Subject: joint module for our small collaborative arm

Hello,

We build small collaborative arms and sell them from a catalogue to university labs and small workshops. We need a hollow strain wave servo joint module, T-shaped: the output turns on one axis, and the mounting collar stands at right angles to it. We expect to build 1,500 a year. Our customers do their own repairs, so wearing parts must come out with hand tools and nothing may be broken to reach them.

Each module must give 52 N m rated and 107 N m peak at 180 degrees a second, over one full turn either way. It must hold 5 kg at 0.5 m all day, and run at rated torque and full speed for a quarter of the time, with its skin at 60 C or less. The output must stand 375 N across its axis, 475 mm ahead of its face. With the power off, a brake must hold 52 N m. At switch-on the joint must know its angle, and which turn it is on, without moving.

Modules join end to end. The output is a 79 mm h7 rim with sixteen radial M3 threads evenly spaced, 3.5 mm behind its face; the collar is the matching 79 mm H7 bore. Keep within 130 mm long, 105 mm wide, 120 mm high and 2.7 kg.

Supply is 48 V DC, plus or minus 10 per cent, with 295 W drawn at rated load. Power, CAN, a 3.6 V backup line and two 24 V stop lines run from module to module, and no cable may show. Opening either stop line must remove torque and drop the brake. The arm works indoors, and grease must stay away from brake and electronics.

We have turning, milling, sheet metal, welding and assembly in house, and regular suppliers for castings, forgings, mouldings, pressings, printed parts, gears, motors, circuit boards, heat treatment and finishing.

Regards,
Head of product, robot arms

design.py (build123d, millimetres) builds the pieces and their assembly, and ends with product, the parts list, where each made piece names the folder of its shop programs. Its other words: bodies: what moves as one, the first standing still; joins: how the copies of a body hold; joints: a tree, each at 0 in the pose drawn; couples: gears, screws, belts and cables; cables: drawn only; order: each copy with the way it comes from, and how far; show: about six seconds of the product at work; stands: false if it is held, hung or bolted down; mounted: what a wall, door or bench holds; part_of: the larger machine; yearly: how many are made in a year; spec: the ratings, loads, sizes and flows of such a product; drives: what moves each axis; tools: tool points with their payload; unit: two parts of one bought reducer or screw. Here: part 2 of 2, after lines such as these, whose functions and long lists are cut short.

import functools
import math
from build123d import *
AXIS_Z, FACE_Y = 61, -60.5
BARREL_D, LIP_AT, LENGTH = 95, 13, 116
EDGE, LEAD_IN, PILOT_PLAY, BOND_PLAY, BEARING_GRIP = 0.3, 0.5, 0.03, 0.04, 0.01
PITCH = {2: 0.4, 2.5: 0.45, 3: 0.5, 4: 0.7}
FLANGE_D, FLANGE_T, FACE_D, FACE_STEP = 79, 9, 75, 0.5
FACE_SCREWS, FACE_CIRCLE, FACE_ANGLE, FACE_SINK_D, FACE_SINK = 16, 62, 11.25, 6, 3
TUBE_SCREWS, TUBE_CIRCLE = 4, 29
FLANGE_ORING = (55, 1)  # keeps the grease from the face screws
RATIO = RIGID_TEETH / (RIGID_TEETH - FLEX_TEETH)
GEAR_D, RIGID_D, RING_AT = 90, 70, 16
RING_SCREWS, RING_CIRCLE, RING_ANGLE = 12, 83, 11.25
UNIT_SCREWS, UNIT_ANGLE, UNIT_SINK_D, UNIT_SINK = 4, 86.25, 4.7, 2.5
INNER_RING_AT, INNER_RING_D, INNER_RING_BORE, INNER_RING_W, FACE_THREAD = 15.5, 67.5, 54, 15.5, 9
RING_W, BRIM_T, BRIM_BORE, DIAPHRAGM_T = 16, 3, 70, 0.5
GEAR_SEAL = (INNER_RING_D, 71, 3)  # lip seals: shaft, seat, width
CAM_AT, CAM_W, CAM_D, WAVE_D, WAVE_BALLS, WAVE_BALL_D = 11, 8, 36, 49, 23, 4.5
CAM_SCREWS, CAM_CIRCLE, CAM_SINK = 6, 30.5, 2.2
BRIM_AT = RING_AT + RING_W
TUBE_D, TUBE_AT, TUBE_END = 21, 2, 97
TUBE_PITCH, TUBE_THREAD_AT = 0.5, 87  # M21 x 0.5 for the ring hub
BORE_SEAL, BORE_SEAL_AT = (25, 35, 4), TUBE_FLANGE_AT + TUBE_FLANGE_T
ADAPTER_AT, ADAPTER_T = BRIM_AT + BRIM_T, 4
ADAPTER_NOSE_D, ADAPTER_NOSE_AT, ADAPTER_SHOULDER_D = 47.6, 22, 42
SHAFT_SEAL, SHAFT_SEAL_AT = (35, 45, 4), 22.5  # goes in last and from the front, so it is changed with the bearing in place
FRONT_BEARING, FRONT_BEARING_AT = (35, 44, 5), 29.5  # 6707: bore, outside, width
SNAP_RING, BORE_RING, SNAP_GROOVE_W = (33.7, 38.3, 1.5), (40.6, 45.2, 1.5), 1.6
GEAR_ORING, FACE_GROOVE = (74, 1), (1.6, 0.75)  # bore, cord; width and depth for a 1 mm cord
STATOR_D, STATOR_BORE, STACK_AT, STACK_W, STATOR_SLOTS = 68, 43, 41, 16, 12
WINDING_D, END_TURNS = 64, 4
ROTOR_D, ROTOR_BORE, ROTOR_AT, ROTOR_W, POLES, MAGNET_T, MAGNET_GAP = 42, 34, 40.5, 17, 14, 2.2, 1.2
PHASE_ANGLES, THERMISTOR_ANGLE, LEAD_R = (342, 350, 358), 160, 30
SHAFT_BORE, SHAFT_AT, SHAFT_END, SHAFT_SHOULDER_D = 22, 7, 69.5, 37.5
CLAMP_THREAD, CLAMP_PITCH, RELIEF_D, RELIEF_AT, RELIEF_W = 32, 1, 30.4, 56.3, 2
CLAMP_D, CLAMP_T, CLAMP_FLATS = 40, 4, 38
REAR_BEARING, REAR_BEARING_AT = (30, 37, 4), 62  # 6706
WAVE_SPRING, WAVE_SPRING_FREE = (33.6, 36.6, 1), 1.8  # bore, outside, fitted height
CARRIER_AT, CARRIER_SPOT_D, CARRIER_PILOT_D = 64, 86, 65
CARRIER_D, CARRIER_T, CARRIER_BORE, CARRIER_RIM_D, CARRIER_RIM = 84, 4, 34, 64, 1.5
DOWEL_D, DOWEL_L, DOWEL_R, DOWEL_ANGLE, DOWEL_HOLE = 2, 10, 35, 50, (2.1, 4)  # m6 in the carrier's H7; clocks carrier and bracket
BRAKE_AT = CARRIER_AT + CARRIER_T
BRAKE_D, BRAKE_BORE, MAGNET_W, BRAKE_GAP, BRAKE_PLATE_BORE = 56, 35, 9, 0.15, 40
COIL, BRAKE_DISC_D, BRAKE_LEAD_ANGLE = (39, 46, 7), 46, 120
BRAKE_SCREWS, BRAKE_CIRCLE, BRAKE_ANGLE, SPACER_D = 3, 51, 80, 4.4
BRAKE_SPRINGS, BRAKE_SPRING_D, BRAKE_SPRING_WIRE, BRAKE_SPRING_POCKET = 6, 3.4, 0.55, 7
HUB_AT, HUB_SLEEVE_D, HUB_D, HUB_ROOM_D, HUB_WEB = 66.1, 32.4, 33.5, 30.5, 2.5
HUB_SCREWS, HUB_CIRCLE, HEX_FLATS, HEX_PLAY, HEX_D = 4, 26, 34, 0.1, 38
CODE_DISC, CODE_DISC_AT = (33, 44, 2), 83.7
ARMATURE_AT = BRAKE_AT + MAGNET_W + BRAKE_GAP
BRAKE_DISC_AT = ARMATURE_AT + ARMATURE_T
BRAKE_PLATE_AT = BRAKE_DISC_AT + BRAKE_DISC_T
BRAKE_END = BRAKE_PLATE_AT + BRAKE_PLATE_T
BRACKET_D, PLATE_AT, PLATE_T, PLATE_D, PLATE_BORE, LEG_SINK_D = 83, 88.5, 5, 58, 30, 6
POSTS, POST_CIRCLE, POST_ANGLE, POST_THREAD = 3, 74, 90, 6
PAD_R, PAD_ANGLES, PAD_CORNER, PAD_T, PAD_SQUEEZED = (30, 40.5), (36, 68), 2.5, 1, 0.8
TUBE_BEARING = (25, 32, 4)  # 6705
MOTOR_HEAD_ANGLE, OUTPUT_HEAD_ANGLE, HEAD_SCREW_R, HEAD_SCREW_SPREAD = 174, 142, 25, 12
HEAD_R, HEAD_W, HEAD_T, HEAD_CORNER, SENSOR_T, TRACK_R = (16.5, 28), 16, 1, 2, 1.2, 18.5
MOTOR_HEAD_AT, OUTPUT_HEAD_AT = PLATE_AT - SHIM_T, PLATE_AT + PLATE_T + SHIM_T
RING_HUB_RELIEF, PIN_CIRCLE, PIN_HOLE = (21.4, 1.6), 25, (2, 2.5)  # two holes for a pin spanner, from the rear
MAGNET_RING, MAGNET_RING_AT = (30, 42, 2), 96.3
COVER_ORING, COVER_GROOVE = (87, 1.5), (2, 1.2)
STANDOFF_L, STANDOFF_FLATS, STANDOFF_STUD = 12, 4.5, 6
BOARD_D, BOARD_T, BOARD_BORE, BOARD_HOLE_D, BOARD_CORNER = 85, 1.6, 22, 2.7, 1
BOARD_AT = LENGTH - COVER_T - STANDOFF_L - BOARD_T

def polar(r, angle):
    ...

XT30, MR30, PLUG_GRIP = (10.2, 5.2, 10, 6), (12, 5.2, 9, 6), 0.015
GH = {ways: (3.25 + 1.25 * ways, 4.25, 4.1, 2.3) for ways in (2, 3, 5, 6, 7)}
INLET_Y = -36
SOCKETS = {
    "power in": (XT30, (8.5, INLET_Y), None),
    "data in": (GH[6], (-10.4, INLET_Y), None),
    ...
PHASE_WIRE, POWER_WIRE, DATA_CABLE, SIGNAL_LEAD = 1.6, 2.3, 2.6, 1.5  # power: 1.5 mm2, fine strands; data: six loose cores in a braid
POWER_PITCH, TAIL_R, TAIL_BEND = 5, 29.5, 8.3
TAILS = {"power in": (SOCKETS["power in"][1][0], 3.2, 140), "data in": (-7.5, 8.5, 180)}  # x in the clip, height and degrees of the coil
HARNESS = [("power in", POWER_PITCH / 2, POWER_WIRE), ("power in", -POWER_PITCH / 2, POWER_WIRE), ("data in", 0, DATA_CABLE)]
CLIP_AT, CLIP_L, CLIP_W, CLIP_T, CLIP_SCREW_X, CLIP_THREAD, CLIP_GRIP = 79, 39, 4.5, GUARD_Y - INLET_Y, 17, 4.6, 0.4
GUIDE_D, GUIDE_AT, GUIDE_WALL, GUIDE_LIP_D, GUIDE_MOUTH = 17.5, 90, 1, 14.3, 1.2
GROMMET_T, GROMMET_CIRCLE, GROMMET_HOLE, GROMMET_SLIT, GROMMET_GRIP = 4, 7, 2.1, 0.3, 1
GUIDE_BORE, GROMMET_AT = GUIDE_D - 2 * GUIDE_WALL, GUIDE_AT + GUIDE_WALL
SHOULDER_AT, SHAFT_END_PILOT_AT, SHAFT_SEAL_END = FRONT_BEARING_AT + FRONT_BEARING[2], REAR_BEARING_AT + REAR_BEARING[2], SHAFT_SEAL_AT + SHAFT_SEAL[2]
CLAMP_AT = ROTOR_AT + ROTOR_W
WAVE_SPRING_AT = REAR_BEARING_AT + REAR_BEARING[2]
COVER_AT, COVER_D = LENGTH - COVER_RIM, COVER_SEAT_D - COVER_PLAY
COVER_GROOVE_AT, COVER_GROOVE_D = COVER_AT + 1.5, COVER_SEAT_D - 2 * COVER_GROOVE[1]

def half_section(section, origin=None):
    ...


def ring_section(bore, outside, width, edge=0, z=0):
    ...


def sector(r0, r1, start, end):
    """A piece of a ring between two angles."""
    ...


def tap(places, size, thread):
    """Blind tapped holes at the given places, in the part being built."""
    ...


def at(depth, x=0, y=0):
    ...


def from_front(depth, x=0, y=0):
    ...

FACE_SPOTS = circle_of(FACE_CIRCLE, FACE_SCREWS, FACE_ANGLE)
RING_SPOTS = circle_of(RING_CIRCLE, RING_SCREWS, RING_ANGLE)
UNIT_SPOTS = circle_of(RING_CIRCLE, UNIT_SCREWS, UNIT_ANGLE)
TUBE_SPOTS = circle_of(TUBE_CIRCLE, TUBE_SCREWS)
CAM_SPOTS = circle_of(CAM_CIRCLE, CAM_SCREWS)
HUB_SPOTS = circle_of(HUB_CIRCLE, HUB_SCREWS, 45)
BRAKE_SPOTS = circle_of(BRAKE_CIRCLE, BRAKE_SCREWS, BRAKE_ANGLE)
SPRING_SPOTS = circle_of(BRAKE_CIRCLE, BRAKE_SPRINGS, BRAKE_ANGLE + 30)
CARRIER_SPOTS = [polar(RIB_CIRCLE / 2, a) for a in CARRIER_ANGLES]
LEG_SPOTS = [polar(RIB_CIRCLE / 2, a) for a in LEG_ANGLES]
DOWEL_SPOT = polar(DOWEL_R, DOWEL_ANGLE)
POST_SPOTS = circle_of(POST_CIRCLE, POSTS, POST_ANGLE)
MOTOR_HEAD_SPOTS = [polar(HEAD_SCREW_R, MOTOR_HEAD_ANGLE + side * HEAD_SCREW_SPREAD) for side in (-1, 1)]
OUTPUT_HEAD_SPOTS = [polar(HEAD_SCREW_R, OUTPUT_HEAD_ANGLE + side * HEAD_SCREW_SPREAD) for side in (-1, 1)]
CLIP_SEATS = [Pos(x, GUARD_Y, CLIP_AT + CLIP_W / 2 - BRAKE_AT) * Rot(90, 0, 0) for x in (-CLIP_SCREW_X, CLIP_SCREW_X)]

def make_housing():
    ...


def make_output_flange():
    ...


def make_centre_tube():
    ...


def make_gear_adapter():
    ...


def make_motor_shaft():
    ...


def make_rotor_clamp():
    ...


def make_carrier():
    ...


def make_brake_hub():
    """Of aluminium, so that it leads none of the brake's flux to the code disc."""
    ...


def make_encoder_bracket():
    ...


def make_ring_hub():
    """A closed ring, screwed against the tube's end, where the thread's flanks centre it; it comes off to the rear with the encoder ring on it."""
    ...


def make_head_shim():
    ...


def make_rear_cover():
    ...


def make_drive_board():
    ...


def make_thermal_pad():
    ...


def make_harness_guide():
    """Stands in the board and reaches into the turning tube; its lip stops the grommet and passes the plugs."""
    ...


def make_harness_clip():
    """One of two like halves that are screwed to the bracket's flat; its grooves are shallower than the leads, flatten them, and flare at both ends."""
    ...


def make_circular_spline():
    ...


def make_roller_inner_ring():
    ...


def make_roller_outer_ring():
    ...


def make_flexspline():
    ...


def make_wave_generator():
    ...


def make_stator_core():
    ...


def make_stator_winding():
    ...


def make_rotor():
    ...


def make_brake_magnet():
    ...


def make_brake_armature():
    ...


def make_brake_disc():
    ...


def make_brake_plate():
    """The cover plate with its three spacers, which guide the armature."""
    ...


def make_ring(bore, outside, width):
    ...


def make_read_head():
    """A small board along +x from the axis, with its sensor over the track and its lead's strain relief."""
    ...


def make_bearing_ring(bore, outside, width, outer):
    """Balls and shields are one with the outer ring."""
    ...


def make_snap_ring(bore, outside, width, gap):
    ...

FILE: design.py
def make_grommet():
    """Slit from the rim to each hole: it is clipped over the leads, and the guide's bore squeezes it shut."""
    with BuildPart() as grommet:
        with BuildSketch():
            Circle((GUIDE_BORE + GROMMET_GRIP) / 2)
            with PolarLocations(GROMMET_CIRCLE / 2, len(HARNESS), 180):
                Circle(GROMMET_HOLE / 2, mode=Mode.SUBTRACT)
                Rectangle(GUIDE_BORE, GROMMET_SLIT, align=(Align.MIN, Align.CENTER), mode=Mode.SUBTRACT)
        extrude(amount=GROMMET_T)
    return grommet.part


def make_lip_seal(shaft, seat, width):
    """Closed back at z = 0, lip toward +z; the lip is drawn free, 0.25 into its shaft."""
    wall = min(0.9, (seat - shaft) / 6)
    with BuildPart() as seal:
        revolve(half_section([
            (shaft + wall, 0), (seat, 0), (seat, width), (seat - 2 * wall, width), (seat - 2 * wall, wall), (shaft + 2.5 * wall, wall),
            (shaft + 2 * wall, 0.85 * width), (shaft + wall, 0.85 * width), (shaft - 0.5, 0.65 * width)]), Axis.Z)
    return seal.part


def make_oring(bore, cord):
    with BuildPart() as ring:
        Torus((bore + cord) / 2, cord / 2)
    return ring.part


def make_wave_spring(waves=5, strip=0.25):
    bore, outside, height = WAVE_SPRING
    steps = 4 * waves
    with BuildPart() as spring:
        for k in range(0, steps, 2):
            low = k % 4 == 0
            flat = sector(bore / 2, outside / 2, (k - 0.5) * 360 / steps, (k + 0.5) * 360 / steps)
            extrude(Pos(0, 0, 0 if low else height - strip) * flat, strip, (0, 0, 1))
            ends = []
            for share in (0, 0.25, 0.5, 0.75, 1):
                rise = (height - strip) * (1 - math.cos(math.pi * share)) / 2
                ends.append(Rot(0, 0, (k + 0.5 + share) * 360 / steps) * ring_section(bore, outside, strip, z=rise if low else height - strip - rise))
            loft(ends)
    return spring.part


def make_cap_screw(size, length):
    head, key = {2: (3.8, 1.5), 2.5: (4.5, 2), 3: (5.5, 2.5)}[size]
    with BuildPart() as screw:
        revolve(half_section([(0, -length), (size, -length, 0.12 * size), (size, 0), (head, 0), (head, size, 0.09 * size), (0, size)], 0), Axis.Z)
        with BuildSketch(Plane.XY.offset(size)):
            RegularPolygon(key / 2, 6, major_radius=False)
        extrude(amount=-0.55 * size, mode=Mode.SUBTRACT)
    return screw.part


def make_countersunk_screw(size, length):
    head, key = 2.24 * size, {2: 1.3, 2.5: 1.5}[size]
    with BuildPart() as screw:
        revolve(half_section([(0, -length), (size, -length, 0.1 * size), (size, (size - head) / 2), (head, 0), (0, 0)], 0), Axis.Z)
        with BuildSketch():
            RegularPolygon(key / 2, 6, major_radius=False)
        extrude(amount=-0.44 * size, mode=Mode.SUBTRACT)
    return screw.part


def make_dowel():
    with BuildPart() as dowel:
        revolve(half_section([(0, 0), (DOWEL_D, 0, 0.2), (DOWEL_D, DOWEL_L, 0.2), (0, DOWEL_L)]), Axis.Z)
    return dowel.part


def make_standoff():
    with BuildPart() as standoff:
        with BuildSketch():
            RegularPolygon(STANDOFF_FLATS / 2, 6, major_radius=False)
        extrude(amount=STANDOFF_L)
        with BuildSketch():
            Circle(2.5 / 2)
        extrude(amount=-STANDOFF_STUD)
        tap([Pos(0, 0, STANDOFF_L)], 2.5, STANDOFF_STUD)
    return standoff.part


def keyed_outline(kind, more=0):
    """The plug's nose: two corners are cut, so that it goes in one way only."""
    w, h, key = kind[0] / 2 - 0.6 + more, kind[1] / 2 - 0.6 + more, 0.8
    return Face(Wire.make_polygon([(-w, -h), (w, -h), (w, h - key), (w - key, h), (key - w, h), (-w, h - key)]))


def make_socket(kind):
    """Its mouth is at z = 0 and faces +z."""
    width, height, length, _ = kind
    with BuildPart() as socket:
        Box(width, height, length, align=(Align.CENTER, Align.CENTER, Align.MAX))
        extrude(keyed_outline(kind), 0.7 * length, (0, 0, -1), mode=Mode.SUBTRACT)
    return socket.part


def make_plug(kind):
    width, height, length, grip = kind
    with BuildPart() as plug:
        Box(width - 0.4, height - 0.4, grip, align=(Align.CENTER, Align.CENTER, Align.MIN))
        extrude(keyed_outline(kind, PLUG_GRIP), 0.65 * length, (0, 0, -1))
        chamfer(plug.edges().group_by(Axis.Z)[0], EDGE)
    return plug.part


def mouth(name):
    """The place of a socket on the board, and of the plug in it."""
    (_, height, length, _), (x, y), facing = SOCKETS[name]
    if facing is None:
        return from_front(BOARD_AT - length, x, y)
    return at(BOARD_AT + BOARD_T + height / 2, x, y) * Rot(0, 0, facing + 90) * Rot(90, 0, 0)


def coil_of(name):
    """Where a lead's coil in the collar starts and ends, as seen from above, and its sense."""
    x, _, sweep = TAILS[name]
    return (180, 180 - sweep, -1) if x > 0 else (0, sweep, 1)


def tail_end(name):
    """The place of the plug at the harness's free end."""
    _, end, sense = coil_of(name)
    return Rot(0, 0, end) * Pos(TAIL_R, sense * SOCKETS[name][0][3], TAILS[name][1]) * Rot(90 * sense, 0, 0)


# ======== Cable runs, all ========
def via(depth, spot, heading=(0, 0, 1), body="housing"):
    """A point of a cable and its heading, given as seen from the rear."""
    return [body, [-spot[0], FACE_Y + depth, AXIS_Z + spot[1]], [-heading[0], heading[2], heading[1]]]


def lead_of(name, aside, d):
    """A lead from its plug on the rear of the board, round one bend, until it runs forward."""
    (_, height, _, grip), (x, y), facing = SOCKETS[name]
    (u, v), (p, q), bend = polar(1, facing), polar(aside, facing + 90), 3.2 * d
    depth = BOARD_AT + BOARD_T + height / 2
    return [(depth, (x + p + u * grip, y + q + v * grip), (u, v, 0)), (depth - bend, (x + p + u * (grip + bend), y + q + v * (grip + bend)), (0, 0, -1))]


def to_board(name, aside, d):
    return [via(depth, spot, [-k for k in heading]) for depth, spot, heading in lead_of(name, aside, d)[::-1]]


def from_stator(angle):
    return [via(depth, polar(LEAD_R, angle)) for depth in (STACK_AT + STACK_W + END_TURNS, BRAKE_AT + CARRIER_RIM + 2)]


def outward(depth, r, angle):
    return via(depth, polar(r, angle), (*polar(1, angle), 0))


def down_the_neck(name, aside, steps=4):
    """From the inlet through the clip, down to the collar, outward, and round it."""
    (_, _, length, grip), (inlet_x, y), _ = SOCKETS[name]
    (clip_x, z, _), (start, end, sense) = TAILS[name], coil_of(name)
    x, r, down = clip_x + aside, TAIL_R + sense * aside, FACE_Y + CLIP_AT - TAIL_BEND
    turn = (r - abs(x)) / 2
    points = [via(depth, (across, y), (0, 0, -1)) for depth, across in ((BOARD_AT - length - grip, inlet_x + aside), (CLIP_AT + CLIP_W - LEAD_IN, x), (CLIP_AT, x))]
    points += [["housing", [-x, down, AXIS_Z + y - TAIL_BEND], [0, 0, -1]], ["housing", [-x, 0, z], [0, -1, 0]], ["housing", [sense * (r - turn), -turn, z], [sense, 0, 0]]]
    for k in range(steps + 1):
        angle = start + (end - start) * k / steps
        points.append(["housing", [*polar(r, angle), z], [*polar(sense, angle + 90), 0]])
    return points


if __name__ == "__main__":
    bearings = {size: [make_bearing_ring(*size, outer) for outer in (False, True)] for size in (FRONT_BEARING, REAR_BEARING, TUBE_BEARING)}
    face_screw, ring_screw, unit_screw = make_cap_screw(3, 20), make_cap_screw(3, 30), make_cap_screw(2.5, 16)
    cam_screw, hub_screw, head_screw = make_cap_screw(2, 10), make_cap_screw(2, 6), make_cap_screw(2, 5)
    carrier_screw, brake_screw = make_cap_screw(3, 10), make_cap_screw(2.5, 20)
    tube_screw, cover_screw, standoff = make_countersunk_screw(2, 6), make_countersunk_screw(2.5, 6), make_standoff()
    brake_spring = make_ring(BRAKE_SPRING_D - 2 * BRAKE_SPRING_WIRE, BRAKE_SPRING_D, BRAKE_SPRING_POCKET + BRAKE_GAP)
    power_socket, six_way_socket = make_socket(XT30), make_socket(GH[6])
    power_plug, six_way_plug = make_plug(XT30), make_plug(GH[6])
    clip, shim, read_head = make_harness_clip(), make_head_shim(), make_read_head()
    assembly = Compound(children=[
        Location() * make_housing(),  # Housing-1
        at(0) * make_output_flange(),  # Output flange-1
        at(TUBE_AT) * make_centre_tube(),  # Centre tube-1
        at(ADAPTER_NOSE_AT) * make_gear_adapter(),  # Gear adapter-1
        at(SHAFT_AT) * make_motor_shaft(),  # Motor shaft-1
        at(CLAMP_AT) * make_rotor_clamp(),  # Rotor clamp-1
        at(REAR_BEARING_AT) * make_carrier(),  # Carrier-1
        at(HUB_AT) * make_brake_hub(),  # Brake hub-1
        at(BRAKE_AT) * make_encoder_bracket(),  # Encoder bracket-1
        at(PLATE_AT) * make_ring_hub(),  # Ring hub-1
        at(BOARD_AT - PAD_SQUEEZED) * make_thermal_pad(),  # Thermal pad-1
        at(BOARD_AT) * make_drive_board(),  # Drive board-1
        at(GUIDE_AT) * make_harness_guide(),  # Harness guide-1
        *[at(CLIP_AT + CLIP_W / 2, 0, INLET_Y) * Rot(turn, 0, 0) * clip for turn in (-90, 90)],  # Harness clip
        at(GROMMET_AT) * make_grommet(),  # Harness grommet-1
        at(COVER_AT) * make_rear_cover(),  # Rear cover-1
        at(FLANGE_T) * make_circular_spline(),  # Circular spline-1
        at(CAM_AT) * make_flexspline(),  # Flexspline-1
        at(CAM_AT) * make_wave_generator(),  # Wave generator-1
        at(INNER_RING_AT) * make_roller_inner_ring(),  # Crossed roller inner ring-1
        at(RING_AT) * make_roller_outer_ring(),  # Crossed roller outer ring-1
        at(RING_AT) * make_lip_seal(*GEAR_SEAL),  # Output seal-1
        at(BORE_SEAL_AT) * make_lip_seal(*BORE_SEAL),  # Bore seal-1
        from_front(SHAFT_SEAL_END) * make_lip_seal(*SHAFT_SEAL),  # Shaft seal-1
        at(ADAPTER_AT + FACE_GROOVE[1] / 2) * make_oring(*GEAR_ORING),  # Gear O-ring-1
        at(FLANGE_T - FACE_GROOVE[1] / 2) * make_oring(*FLANGE_ORING),  # Flange O-ring-1
        at(COVER_GROOVE_AT + COVER_GROOVE[0] / 2) * make_oring(*COVER_ORING),  # Cover O-ring-1
        at(STACK_AT) * make_stator_core(),  # Stator core-1
        at(STACK_AT) * make_stator_winding(),  # Stator winding-1
        at(ROTOR_AT) * make_rotor(),  # Rotor-1
        at(FRONT_BEARING_AT) * bearings[FRONT_BEARING][0],  # Front bearing inner ring-1
        at(FRONT_BEARING_AT) * bearings[FRONT_BEARING][1],  # Front bearing outer ring-1
        at(FRONT_BEARING_AT - SNAP_RING[2]) * make_snap_ring(*SNAP_RING, 2),  # Snap ring-1
        at(FRONT_BEARING_AT - BORE_RING[2]) * make_snap_ring(*BORE_RING, 8),  # Bore snap ring-1
        at(REAR_BEARING_AT) * bearings[REAR_BEARING][0],  # Rear bearing inner ring-1
        at(REAR_BEARING_AT) * bearings[REAR_BEARING][1],  # Rear bearing outer ring-1
        at(PLATE_AT) * bearings[TUBE_BEARING][0],  # Tube bearing inner ring-1
        at(PLATE_AT) * bearings[TUBE_BEARING][1],  # Tube bearing outer ring-1
        at(WAVE_SPRING_AT) * make_wave_spring(),  # Wave spring-1
        at(BRAKE_AT) * make_brake_magnet(),  # Brake magnet-1
        at(BRAKE_AT + MAGNET_W - COIL[2]) * make_ring(*COIL),  # Brake coil-1
        *[at(BRAKE_AT + MAGNET_W - BRAKE_SPRING_POCKET, *spot) * brake_spring for spot in SPRING_SPOTS],  # Brake spring
        at(ARMATURE_AT) * make_brake_armature(),  # Brake armature-1
        at(BRAKE_DISC_AT) * make_brake_disc(),  # Brake disc-1
        at(BRAKE_PLATE_AT) * make_brake_plate(),  # Brake plate-1
        at(CODE_DISC_AT) * make_ring(*CODE_DISC),  # Code disc-1
        at(MAGNET_RING_AT) * make_ring(*MAGNET_RING),  # Encoder ring-1
        at(MOTOR_HEAD_AT) * Rot(0, 0, MOTOR_HEAD_ANGLE) * shim,  # Head shim-1
        at(PLATE_AT + PLATE_T) * Rot(0, 0, OUTPUT_HEAD_ANGLE) * shim,  # Head shim-2
        at(MOTOR_HEAD_AT) * Rot(0, 0, MOTOR_HEAD_ANGLE) * Rot(180, 0, 0) * read_head,  # Motor read head-1
        at(OUTPUT_HEAD_AT) * Rot(0, 0, OUTPUT_HEAD_ANGLE) * read_head,  # Output read head-1
        *[from_front(FACE_SINK, *spot) * face_screw for spot in FACE_SPOTS],  # Face screw
        *[from_front(RING_AT, *spot) * ring_screw for spot in RING_SPOTS],  # Ring screw
        *[from_front(RING_AT + UNIT_SINK, *spot) * unit_screw for spot in UNIT_SPOTS],  # Unit screw
        *[from_front(CAM_AT + CAM_SINK, *spot) * cam_screw for spot in CAM_SPOTS],  # Cam screw
        *[at(BORE_SEAL_AT, *spot) * tube_screw for spot in TUBE_SPOTS],  # Tube screw
        *[at(BRAKE_AT, *spot) * carrier_screw for spot in CARRIER_SPOTS],  # Carrier screw
        *[at(BRAKE_END, *spot) * brake_screw for spot in BRAKE_SPOTS],  # Brake screw
        *[at(SHAFT_END + HUB_WEB, *spot) * hub_screw for spot in HUB_SPOTS],  # Hub screw
        *[at(PLATE_AT, *spot) * ring_screw for spot in LEG_SPOTS],  # Bracket screw
        *[from_front(MOTOR_HEAD_AT - HEAD_T, *spot) * head_screw for spot in MOTOR_HEAD_SPOTS],  # Head screw
        *[at(OUTPUT_HEAD_AT + HEAD_T, *spot) * head_screw for spot in OUTPUT_HEAD_SPOTS],  # Head screw
        *[at(BRAKE_AT) * seat * Pos(0, 0, 2 * CLIP_T) * cam_screw for seat in CLIP_SEATS],  # Clip screw
        at(CARRIER_AT + (CARRIER_T - DOWEL_L) / 2, *DOWEL_SPOT) * make_dowel(),  # Dowel-1
        *[at(BOARD_AT + BOARD_T, *spot) * standoff for spot in POST_SPOTS],  # Standoff
        *[at(LENGTH, *spot) * cover_screw for spot in POST_SPOTS],  # Cover screw
        mouth("power in") * power_socket,  # Power inlet socket-1
        mouth("power out") * power_socket,  # Power outlet socket-1
        mouth("data in") * six_way_socket,  # Data inlet socket-1
        mouth("motor encoder") * make_socket(GH[5]),  # Five-way socket-1
        mouth("data out") * six_way_socket,  # Six-way socket-1
        mouth("output encoder") * make_socket(GH[7]),  # Seven-way socket-1
        mouth("brake") * make_socket(GH[3]),  # Brake socket-1
        mouth("thermistor") * make_socket(GH[2]),  # Thermistor socket-1
        mouth("motor") * make_socket(MR30),  # Motor socket-1
        mouth("power in") * power_plug,  # Power plug-1
        tail_end("power in") * power_plug,  # Power outlet plug-1
        mouth("motor encoder") * make_plug(GH[5]),  # Five-way plug-1
        *[place * six_way_plug for place in (mouth("data in"), tail_end("data in"))],  # Six-way plug
        mouth("output encoder") * make_plug(GH[7]),  # Seven-way plug-1
        mouth("brake") * make_plug(GH[3]),  # Brake plug-1
        mouth("thermistor") * make_plug(GH[2]),  # Thermistor plug-1
        mouth("motor") * make_plug(MR30),  # Motor plug-1
    ])


def copies(name, count):
    return [f"{name}-{k + 1}" for k in range(count)]


def tapped_holes(size, spots, top, bottom):
    return [{"male": False, "d": size, "pitch": PITCH[size], "from": [*spot, top], "to": [*spot, bottom]} for spot in spots]


def bought(name, material, finish, grams, **more):
    return {"bought": name, "material": material, "finish": finish, "grams": grams, **more}


def screw(name):
    return {"bought": name, "finish": "blackened steel"}


FRONT, REAR, DOWN = [0, -1, 0], [0, 1, 0], [0, 0, -1]
GEAR = "strain wave reducer, size 20, hat type, 101:1, hollow, with crossed roller bearing, 52 N m rated, 107 N m peak"
MOTOR = "frameless BLDC motor kit 68 x 16, 12 slots, 14 poles, 48 V 270 W, 0.86 N m at 6 A, 2.3 N m at 16 A, with 10k thermistor"
MOTOR_ENCODER = "absolute magnetic encoder kit, code disc 44 x 33 and read head, 17 bit, 7000 rpm, SPI, 3.3 V 0.2 W"
OUTPUT_ENCODER = "absolute magnetic encoder kit, ring 42 x 30 and read head, 19 bit with 16 bit turn counter on a 3.6 V backup input, SPI, 3.3 V 0.2 W"
BRAKE = "spring-applied disc brake kit 56 x 15, 1.2 N m, 48 V 12 W to lift and 2 W to hold"
FRONT_6707, REAR_6706, TUBE_6705 = "ball bearing 6707 ZZ 35x44x5", "ball bearing 6706 ZZ 30x37x4", "ball bearing 6705 ZZ 25x32x4"
STEEL, BEARING_STEEL, NBR, NYLON = "alloy steel 42CrMo4", "bearing steel 100Cr6", "rubber NBR", "PA6"

product = {
    "name": "Hollow strain wave servo joint module, size 20, T housing",
    "yearly": 1500,
    "part_of": "collaborative robot arm",
    "stands": False,  # in use it is bolted on by its collar
    "mounted": ["Housing-1"],
    "pieces": {
        "Housing": {"folder": "housing", "material": "aluminium A356", "finish": "#d2d3d3 paint"},
        "Output flange": {"folder": "output_flange", "material": "aluminium 7075-T6", "finish": "polished aluminium"},
        "Centre tube": {"folder": "centre_tube", "material": "aluminium 6061-T6", "finish": "#121212 anodised",
                        "threads": [{"male": True, "d": TUBE_D, "pitch": TUBE_PITCH, "from": [0, 0, TUBE_END - TUBE_AT], "to": [0, 0, TUBE_THREAD_AT - TUBE_AT]}]},
        "Gear adapter": {"folder": "gear_adapter", "material": "aluminium 6061-T6", "finish": "aluminium"},
        "Motor shaft": {"folder": "motor_shaft", "material": STEEL, "finish": "blackened steel",
                        "threads": [{"male": True, "d": CLAMP_THREAD, "pitch": CLAMP_PITCH, "from": [0, 0, REAR_BEARING_AT - SHAFT_AT], "to": [0, 0, RELIEF_AT + RELIEF_W - SHAFT_AT]}]},
        "Rotor clamp": {"folder": "rotor_clamp", "material": "stainless steel 303", "finish": "stainless steel",
                        "threads": [{"male": False, "d": CLAMP_THREAD, "pitch": CLAMP_PITCH, "from": [0, 0, CLAMP_T], "to": [0, 0, 0]}]},
        "Carrier": {"folder": "carrier", "material": "aluminium 6061-T6", "finish": "aluminium"},
        "Brake hub": {"folder": "brake_hub", "material": "aluminium 7075-T6", "finish": "#4a4a46 anodised"},
        "Encoder bracket": {"folder": "encoder_bracket", "material": "aluminium 6061-T6", "finish": "aluminium"},
        "Ring hub": {"folder": "ring_hub", "material": "aluminium 6061-T6", "finish": "aluminium",
                     "threads": [{"male": False, "d": TUBE_D, "pitch": TUBE_PITCH, "from": [0, 0, 0], "to": [0, 0, TUBE_END - RING_HUB_RELIEF[1] - PLATE_AT]}]},
        "Head shim": {"folder": "head_shim", "material": "PET", "finish": "white plastic"},
        "Thermal pad": {"folder": "thermal_pad", "material": "silicone", "finish": "blue rubber"},
        "Drive board": {"folder": "drive_board", "material": "FR4", "finish": "green plastic"},
        "Harness guide": {"folder": "harness_guide", "material": "PA12", "finish": "black plastic"},
        "Harness clip": {"folder": "harness_clip", "material": "PA12", "finish": "black plastic"},
        "Rear cover": {"folder": "rear_cover", "material": "aluminium 6061-T6", "finish": "#d2d3d3 paint"},
        "Circular spline": bought(GEAR, "ductile iron", "blackened steel", 80),
        "Flexspline": bought(GEAR, STEEL, "steel", 79, threads=tapped_holes(2.5, UNIT_SPOTS, BRIM_AT - CAM_AT, ADAPTER_AT - CAM_AT)),
        "Wave generator": bought(GEAR, BEARING_STEEL, "steel", 60),
        "Crossed roller inner ring": bought(GEAR, BEARING_STEEL, "steel", 195, threads=tapped_holes(3, FACE_SPOTS, 0, FACE_THREAD)),
        "Crossed roller outer ring": bought(GEAR, BEARING_STEEL, "steel", 245),
        "Output seal": bought(GEAR, NBR, "black rubber", 2),
        "Bore seal": bought("rotary shaft seal G 25x35x4 NBR", NBR, "black rubber", 2),
        "Shaft seal": bought("rotary shaft seal G 35x45x4 NBR", NBR, "black rubber", 3),
        "Harness grommet": bought("slit sealing insert for a cable gland, 16.5 x 4, for three leads of 2.2 to 2.6", NBR, "black rubber", 1),
        "Gear O-ring": {"bought": "ORING 74x1", "material": NBR},
        "Flange O-ring": {"bought": "ORING 55x1", "material": NBR},
        "Cover O-ring": {"bought": "ORING 87x1.5", "material": NBR},
        "Stator core": bought(MOTOR, "electrical steel M270-35A", "steel", 158),
        "Stator winding": bought(MOTOR, "copper", "black plastic", 113),
        "Rotor": bought(MOTOR, STEEL, "dark grey paint", 55),
        "Front bearing inner ring": bought(FRONT_6707, BEARING_STEEL, "steel", 5),
        "Front bearing outer ring": bought(FRONT_6707, BEARING_STEEL, "steel", 10),
        "Rear bearing inner ring": bought(REAR_6706, BEARING_STEEL, "steel", 3),
        "Rear bearing outer ring": bought(REAR_6706, BEARING_STEEL, "steel", 5),
        "Tube bearing inner ring": bought(TUBE_6705, BEARING_STEEL, "steel", 2),
        "Tube bearing outer ring": bought(TUBE_6705, BEARING_STEEL, "steel", 5),
        "Snap ring": bought("shaft snap ring SW 35 x 1.5, for a groove 33.7 x 1.6", "spring steel", "blackened steel", 3),
        "Bore snap ring": bought("bore snap ring SB 44 x 1.5, for a groove 45.2 x 1.6", "spring steel", "blackened steel", 3.4),
        "Wave spring": bought(f"bearing preload wave washer 36.6 x 33.6, free height {WAVE_SPRING_FREE}, 25 N at {WAVE_SPRING[2]} mm", "spring steel", "blackened steel", 0.4),
        "Brake magnet": bought(BRAKE, "mild steel S235", "zinc steel", 76),
        "Brake coil": bought(BRAKE, "copper", "copper", 20),
        "Brake spring": bought(BRAKE, "spring steel", "steel", 0.2),
        "Brake armature": bought(BRAKE, "mild steel S235", "steel", 22),
        "Brake disc": bought(BRAKE, "phenolic laminate", "brown plastic", 3),
        "Brake plate": bought(BRAKE, "mild steel S235", "zinc steel", 16),
        "Code disc": bought(MOTOR_ENCODER, "stainless steel 430", "dark grey paint", 8),
        "Encoder ring": bought(OUTPUT_ENCODER, "stainless steel 430", "dark grey paint", 8),
        "Motor read head": bought(MOTOR_ENCODER, "FR4", "green plastic", 2),
        "Output read head": bought(OUTPUT_ENCODER, "FR4", "green plastic", 2),
        "Face screw": screw("ISO4762 M3x20"),
        "Ring screw": screw("ISO4762 M3x30"),
        "Unit screw": screw("ISO4762 M2.5x16"),
        "Cam screw": screw("ISO4762 M2x10"),
        "Tube screw": {"bought": "ISO10642 M2x6", "finish": "stainless steel"},
        "Carrier screw": screw("ISO4762 M3x10"),
        "Brake screw": screw("ISO4762 M2.5x20"),
        "Hub screw": screw("ISO4762 M2x6"),
        "Bracket screw": screw("ISO4762 M3x30"),
        "Head screw": screw("ISO4762 M2x5"),
        "Clip screw": screw("ISO4762 M2x10"),
        "Dowel": {"bought": "ISO2338 2x10"},
        "Cover screw": screw("ISO10642 M2.5x6"),
        "Standoff": bought("hexagon standoff M2.5 x 12, male and female", "brass C360", "brass", 1.7, threads=[
            {"male": True, "d": 2.5, "pitch": PITCH[2.5], "from": [0, 0, 0], "to": [0, 0, -STANDOFF_STUD]},
            *tapped_holes(2.5, [(0, 0)], STANDOFF_L, STANDOFF_L - STANDOFF_STUD)]),
        "Power inlet socket": bought("power connector XT30UPB-M, 15 A, 30 A peak", NYLON, "yellow plastic", 1),
        "Power outlet socket": bought("power connector XT30PW-F, 15 A, 30 A peak", NYLON, "yellow plastic", 1),
        "Power plug": bought("48 V DC connector XT30U-F, 15 A, 30 A peak", NYLON, "yellow plastic", 1),
        "Power outlet plug": bought("48 V DC connector XT30U-M, 15 A, 30 A peak", NYLON, "yellow plastic", 1),
        "Motor socket": bought("three-pole connector MR30PW-M, 15 A, 30 A peak", NYLON, "yellow plastic", 1.5),
        "Motor plug": bought("three-pole plug MR30-F, 15 A, 30 A peak", NYLON, "yellow plastic", 1.5),
        "Data inlet socket": bought("connector JST BM06B-GHS", NYLON, "white plastic", 0.2),
        "Five-way socket": bought("connector JST SM05B-GHS", NYLON, "white plastic", 0.2),
        "Six-way socket": bought("connector JST SM06B-GHS", NYLON, "white plastic", 0.2),
        "Seven-way socket": bought("connector JST SM07B-GHS", NYLON, "white plastic", 0.2),
        "Brake socket": bought("connector JST SM03B-GHS", NYLON, "white plastic", 0.2),
        "Thermistor socket": bought("connector JST SM02B-GHS", NYLON, "white plastic", 0.1),
        "Five-way plug": bought("plug JST GHR-05V", NYLON, "white plastic", 0.1),
        "Six-way plug": bought("plug JST GHR-06V", NYLON, "white plastic", 0.1),
        "Seven-way plug": bought("plug JST GHR-07V", NYLON, "white plastic", 0.1),
        "Brake plug": bought("plug JST GHR-03V", NYLON, "white plastic", 0.1),
        "Thermistor plug": bought("plug JST GHR-02V", NYLON, "white plastic", 0.1),
    },
    "bodies": {
        "housing": ["Housing-1"],
        "output": ["Output flange-1", "Circular spline-1", "Crossed roller inner ring-1", "Centre tube-1", "Bore seal-1", "Flange O-ring-1", "Ring hub-1",
                   "Encoder ring-1", "Tube bearing inner ring-1", *copies("Face screw", FACE_SCREWS), *copies("Tube screw", TUBE_SCREWS)],
        "rotor": ["Motor shaft-1", "Rotor-1", "Rotor clamp-1", "Wave generator-1", "Front bearing inner ring-1", "Snap ring-1", "Rear bearing inner ring-1", "Brake hub-1",
                  "Brake disc-1", "Code disc-1", *copies("Cam screw", CAM_SCREWS), *copies("Hub screw", HUB_SCREWS)],
    },

    # Every screw is grade 12.9 (the tube's A2) and set with thread locker, and the cover's are bedded in sealant; these aren't listed
    "joins": [
        ["Stator core-1", "Housing-1", "glue"], ["Rotor-1", "Motor shaft-1", "glue"],
        ["Front bearing inner ring-1", "Motor shaft-1", "press"], ["Rear bearing inner ring-1", "Motor shaft-1", "press"],
        ["Front bearing outer ring-1", "Gear adapter-1", "glue"], ["Bore snap ring-1", "Gear adapter-1", "snap"], ["Tube bearing outer ring-1", "Encoder bracket-1", "glue"],  # both outer rings: low-strength retaining compound, which a hand puller overcomes
        ["Snap ring-1", "Motor shaft-1", "snap"], ["Rotor clamp-1", "Motor shaft-1", "glue"],
        ["Shaft seal-1", "Gear adapter-1", "press"], ["Bore seal-1", "Output flange-1", "press"],
        ["Code disc-1", "Brake hub-1", "glue"], ["Encoder ring-1", "Ring hub-1", "glue"],
        ["Ring hub-1", "Centre tube-1", "glue"],  # low-strength thread locker, which a pin spanner undoes
        ["Dowel-1", "Carrier-1", "press"],  # m6 in H7, and captive between two blind holes
        ["Harness guide-1", "Drive board-1", "glue"], ["Harness grommet-1", "Harness guide-1", "press"],
        *[[socket, "Drive board-1", "solder"] for socket in (
            "Power inlet socket-1", "Power outlet socket-1", "Data inlet socket-1", "Five-way socket-1", "Six-way socket-1", "Seven-way socket-1",
            "Brake socket-1", "Thermistor socket-1", "Motor socket-1")],
        ["Power plug-1", "Power inlet socket-1", "press"], ["Six-way plug-1", "Data inlet socket-1", "press"], ["Motor plug-1", "Motor socket-1", "press"],
        ["Five-way plug-1", "Five-way socket-1", "press"], ["Seven-way plug-1", "Seven-way socket-1", "press"],
        ["Brake plug-1", "Brake socket-1", "press"], ["Thermistor plug-1", "Thermistor socket-1", "press"],
    ],
    "joints": [
        {"name": "J1", "type": "hinge", "on": "housing", "moves": "output", "at": [0, FACE_Y + RING_AT + RING_W / 2, AXIS_Z], "axis": FRONT, "range": [-360, 360]},
        {"name": "motor", "type": "hinge", "on": "housing", "moves": "rotor", "at": [0, FACE_Y + STACK_AT + STACK_W / 2, AXIS_Z], "axis": FRONT},
    ],
    "couples": [{"follows": "motor", "drive": "J1", "ratio": RATIO, "between": ["Wave generator-1", "Circular spline-1"], "unit": True}],
    # (0.86 N m, less 0.12 for seals and bearings) x 101 x 0.75 = 56 N m; the gear limits rated and peak torque; 3,030 rpm give 180 degrees a second.
    # Bolted into an arm it sheds about 50 W at a skin of 60 C: 25 N m held for good (8 W), or rated torque at full speed (130 W) for 35 % of the time.
    # The thermistors in the winding and at the bridge turn the current down beyond that.
    "drives": [{"joint": "J1", "by": ["Stator core-1", "Rotor-1"], "rated": 52, "peak": 107, "speed": 180, "brake": True}],
    "tools": [{"on": "Output flange-1", "at": [0, FACE_Y, AXIS_Z], "payload_kg": 5}],
    # Rails: 48 V +-10 %, 6.1 A rated and 12.5 A peak, by the link harness to J1. The 20 A fuse F1 guards this drive and all that J2 passes on;
    #        the arm's controller holds the whole chain to 15 A (720 W), and 25 A for a second.
    #        12 V 0.2 A from U1 on the board, for the gate drivers and U2; 3.3 V 0.3 A from U2, for processor, CAN and both encoders.
    #        3.6 V 20 uA from the backup cell in the arm's base, by the data cable to J3, J4 and J7: the output encoder counts turns with the power off.
    # Motor: bridge Q1 to Q6 with drivers U4 to U6, 5.6 A at rated and 11 A at peak torque, by three phase leads to J5; its thermistor by a pair to J9.
    # Brake: 48 V 0.25 A between two switches, Q10 and Q7, by a pair to J6; with both open, D2 and D4 empty the coil into the 48 V rail.
    # Encoders: both absolute (SPI), so the drive commutates before the brake lifts; the motor's by its lead to J8, the output's to J7.
    # Stop: the controller's stop button opens STO1 and STO2 (24 V, with a return of their own), which come with CAN by the data cable to J3 and pass on
    #       by J4. Each works an optocoupler and a switch in the 12 V of the gate drivers (Q8, Q9), which cuts the bridge; STO1 also opens Q10, and
    #       either opens Q7, which drops the brake. At each start they are opened in turn, and the processor reads all four switches back.
    # The braking resistor and the CAN terminators belong to the arm.
    "cables": [
        *[{"d": d, "finish": f"{colour} rubber", "through": down_the_neck(name, aside)} for (name, aside, d), colour in zip(HARNESS, ("black", "red", "grey"))],
        *[{"d": PHASE_WIRE, "finish": "black rubber", "through": from_stator(angle) + to_board("motor", aside, PHASE_WIRE)} for angle, aside in zip(PHASE_ANGLES, (-3.5, 0, 3.5))],
        {"d": SIGNAL_LEAD, "finish": "blue rubber", "through": from_stator(THERMISTOR_ANGLE) + to_board("thermistor", 0, SIGNAL_LEAD)},
        {"d": SIGNAL_LEAD, "finish": "red rubber", "through": [outward(BRAKE_AT + MAGNET_W / 2, BRAKE_D / 2, BRAKE_LEAD_ANGLE), *to_board("brake", 0, SIGNAL_LEAD)]},
        {"d": SIGNAL_LEAD, "finish": "grey rubber", "through": [outward(MOTOR_HEAD_AT - HEAD_T - 1, HEAD_R[1], MOTOR_HEAD_ANGLE), *to_board("motor encoder", 0, SIGNAL_LEAD)]},
        {"d": SIGNAL_LEAD, "finish": "grey rubber", "through": [outward(OUTPUT_HEAD_AT + HEAD_T + 1, HEAD_R[1], OUTPUT_HEAD_ANGLE), *to_board("output encoder", 0, SIGNAL_LEAD)]},
    ],
    # The leads go in with their plugs. Shaft and adapter go in as one, over a guide rod that stands in the carrier and is drawn out to the rear.
    # With the shaft in both bearings and the cam screwed to it, the ring screws are tightened crosswise in steps while the shaft is turned,
    # so that gear and adapter centre on the cam. The brake is closed last, round a disc that already sits on its hub.
    "order": [
        {"put": ["Housing-1"]},
        {"put": ["Stator core-1", "Stator winding-1"], "from": FRONT, "travel": 50},
        {"group": "carrier", "steps": [
            {"put": ["Carrier-1"]},
            {"put": ["Dowel-1"], "from": REAR, "travel": 10},
            {"put": ["Wave spring-1"], "from": FRONT, "travel": 8}]},
        {"put": ["@carrier"], "from": REAR, "travel": 60},
        {"put": copies("Carrier screw", 3), "from": REAR, "travel": 65},
        {"group": "adapter", "steps": [
            {"put": ["Gear adapter-1"]},
            {"put": ["Front bearing inner ring-1", "Front bearing outer ring-1"], "from": FRONT, "travel": 15},
            {"put": ["Bore snap ring-1"], "from": FRONT, "travel": 10},
            {"put": ["Gear O-ring-1"], "from": FRONT, "travel": 16}]},
        {"group": "rotor", "steps": [
            {"put": ["Motor shaft-1"]},
            {"put": ["Rotor-1"], "from": REAR, "travel": 32},
            {"put": ["Rotor clamp-1"], "from": REAR, "travel": 15},
            {"put": ["Rear bearing inner ring-1", "Rear bearing outer ring-1"], "from": REAR, "travel": 10},
            {"put": ["@adapter"], "from": FRONT, "travel": 35},
            {"put": ["Snap ring-1"], "from": FRONT, "travel": 25},
            {"put": ["Shaft seal-1"], "from": FRONT, "travel": 22}]},
        {"put": ["@rotor"], "from": FRONT, "travel": 60},
        {"group": "gear", "steps": [
            {"put": ["Crossed roller outer ring-1", "Crossed roller inner ring-1", "Output seal-1", "Circular spline-1", "Flexspline-1", "Wave generator-1"]},
            {"put": copies("Unit screw", UNIT_SCREWS), "from": FRONT, "travel": 20}]},
        {"put": ["@gear"], "from": FRONT, "travel": 32},
        {"put": copies("Cam screw", CAM_SCREWS), "from": FRONT, "travel": 20},
        {"put": copies("Ring screw", RING_SCREWS), "from": FRONT, "travel": 40},
        {"put": ["Brake magnet-1", "Brake coil-1", *copies("Brake spring", BRAKE_SPRINGS), "Brake armature-1"], "from": REAR, "travel": 55},
        {"put": ["Brake hub-1"], "from": REAR, "travel": 55},
        {"put": copies("Hub screw", HUB_SCREWS), "from": REAR, "travel": 55},
        {"put": ["Brake disc-1"], "from": REAR, "travel": 40},
        {"put": ["Brake plate-1"], "from": REAR, "travel": 42},
        {"put": copies("Brake screw", BRAKE_SCREWS), "from": REAR, "travel": 60},
        {"put": ["Code disc-1"], "from": REAR, "travel": 35},
        {"group": "flange", "steps": [
            {"put": ["Centre tube-1"]},
            {"put": ["Output flange-1"], "from": FRONT, "travel": 12},
            {"put": copies("Tube screw", TUBE_SCREWS), "from": REAR, "travel": 100},
            {"put": ["Bore seal-1", "Flange O-ring-1"], "from": REAR, "travel": 95}]},
        {"put": ["@flange"], "from": FRONT, "travel": 95},
        {"put": copies("Face screw", FACE_SCREWS), "from": FRONT, "travel": 25},
        {"group": "bracket", "steps": [
            {"put": ["Encoder bracket-1"]},
            {"put": ["Tube bearing inner ring-1", "Tube bearing outer ring-1"], "from": FRONT, "travel": 28},
            {"put": ["Head shim-1"], "from": FRONT, "travel": 25},
            {"put": ["Motor read head-1"], "from": FRONT, "travel": 25},
            {"put": ["Head screw-1", "Head screw-2"], "from": FRONT, "travel": 28},
            {"put": ["Head shim-2"], "from": REAR, "travel": 12},
            {"put": ["Output read head-1"], "from": REAR, "travel": 12},
            {"put": ["Head screw-3", "Head screw-4"], "from": REAR, "travel": 15}]},
        {"put": ["@bracket"], "from": REAR, "travel": 55},
        {"put": copies("Bracket screw", 3), "from": REAR, "travel": 62},
        {"group": "ring", "steps": [
            {"put": ["Ring hub-1"]},
            {"put": ["Encoder ring-1"], "from": REAR, "travel": 5}]},
        {"put": ["@ring"], "from": REAR, "travel": 32},
        {"put": ["Thermal pad-1"], "from": REAR, "travel": 20},
        {"group": "board", "steps": [
            {"put": ["Drive board-1"]},
            {"put": ["Power inlet socket-1", "Data inlet socket-1", "Harness guide-1"], "from": FRONT, "travel": 5},
            {"put": ["Power outlet socket-1", "Five-way socket-1", "Six-way socket-1", "Seven-way socket-1", "Brake socket-1", "Thermistor socket-1", "Motor socket-1"], "from": REAR, "travel": 5}]},
        {"put": ["@board"], "from": REAR, "travel": 32},
        {"put": copies("Standoff", POSTS), "from": REAR, "travel": 25},
        {"put": ["Power plug-1", "Six-way plug-1"], "path": [[0, -8, 0], [0, 0, -35]]},
        {"put": ["Harness clip-1"], "from": DOWN, "travel": 32},
        {"put": ["Harness clip-2"], "from": DOWN, "travel": 32},
        {"put": copies("Clip screw", 2), "from": DOWN, "travel": 35},
        {"put": ["Power outlet plug-1", "Six-way plug-2"], "from": DOWN, "travel": 12},
        *[{"put": [plug], "path": [[-polar(reach, SOCKETS[name][2])[0], 0, polar(reach, SOCKETS[name][2])[1]], [0, 20, 0]]} for plug, name, reach in (
            ("Motor plug-1", "motor", 7), ("Brake plug-1", "brake", 4), ("Thermistor plug-1", "thermistor", 4), ("Seven-way plug-1", "output encoder", 4),
            ("Five-way plug-1", "motor encoder", 4))],
        {"put": ["Harness grommet-1"], "from": REAR, "travel": 28},
        {"group": "cover", "steps": [
            {"put": ["Rear cover-1"]},
            {"put": ["Cover O-ring-1"], "from": FRONT, "travel": 6}]},
        {"put": ["@cover"], "from": REAR, "travel": 10},
        {"put": copies("Cover screw", POSTS), "from": REAR, "travel": 10},
    ],
    "show": [{"move": {"J1": 185}, "seconds": 1.65}, {"move": {"J1": -185}, "seconds": 3.3}, {"move": {"J1": 0}, "seconds": 1.65}],
    "spec": {"grams": 2400, "size": [BARREL_D, LENGTH, AXIS_Z + BARREL_D / 2], "volts": 48, "watts": 295,
             "loads": [{"joint": "J1", "newton_metres": 107},
                       {"on": "Output flange-1", "newtons": 375, "way": [0, 0, -1], "at": [0, FACE_Y - 475, AXIS_Z]}]},  # the output bearing's 187 N m
}
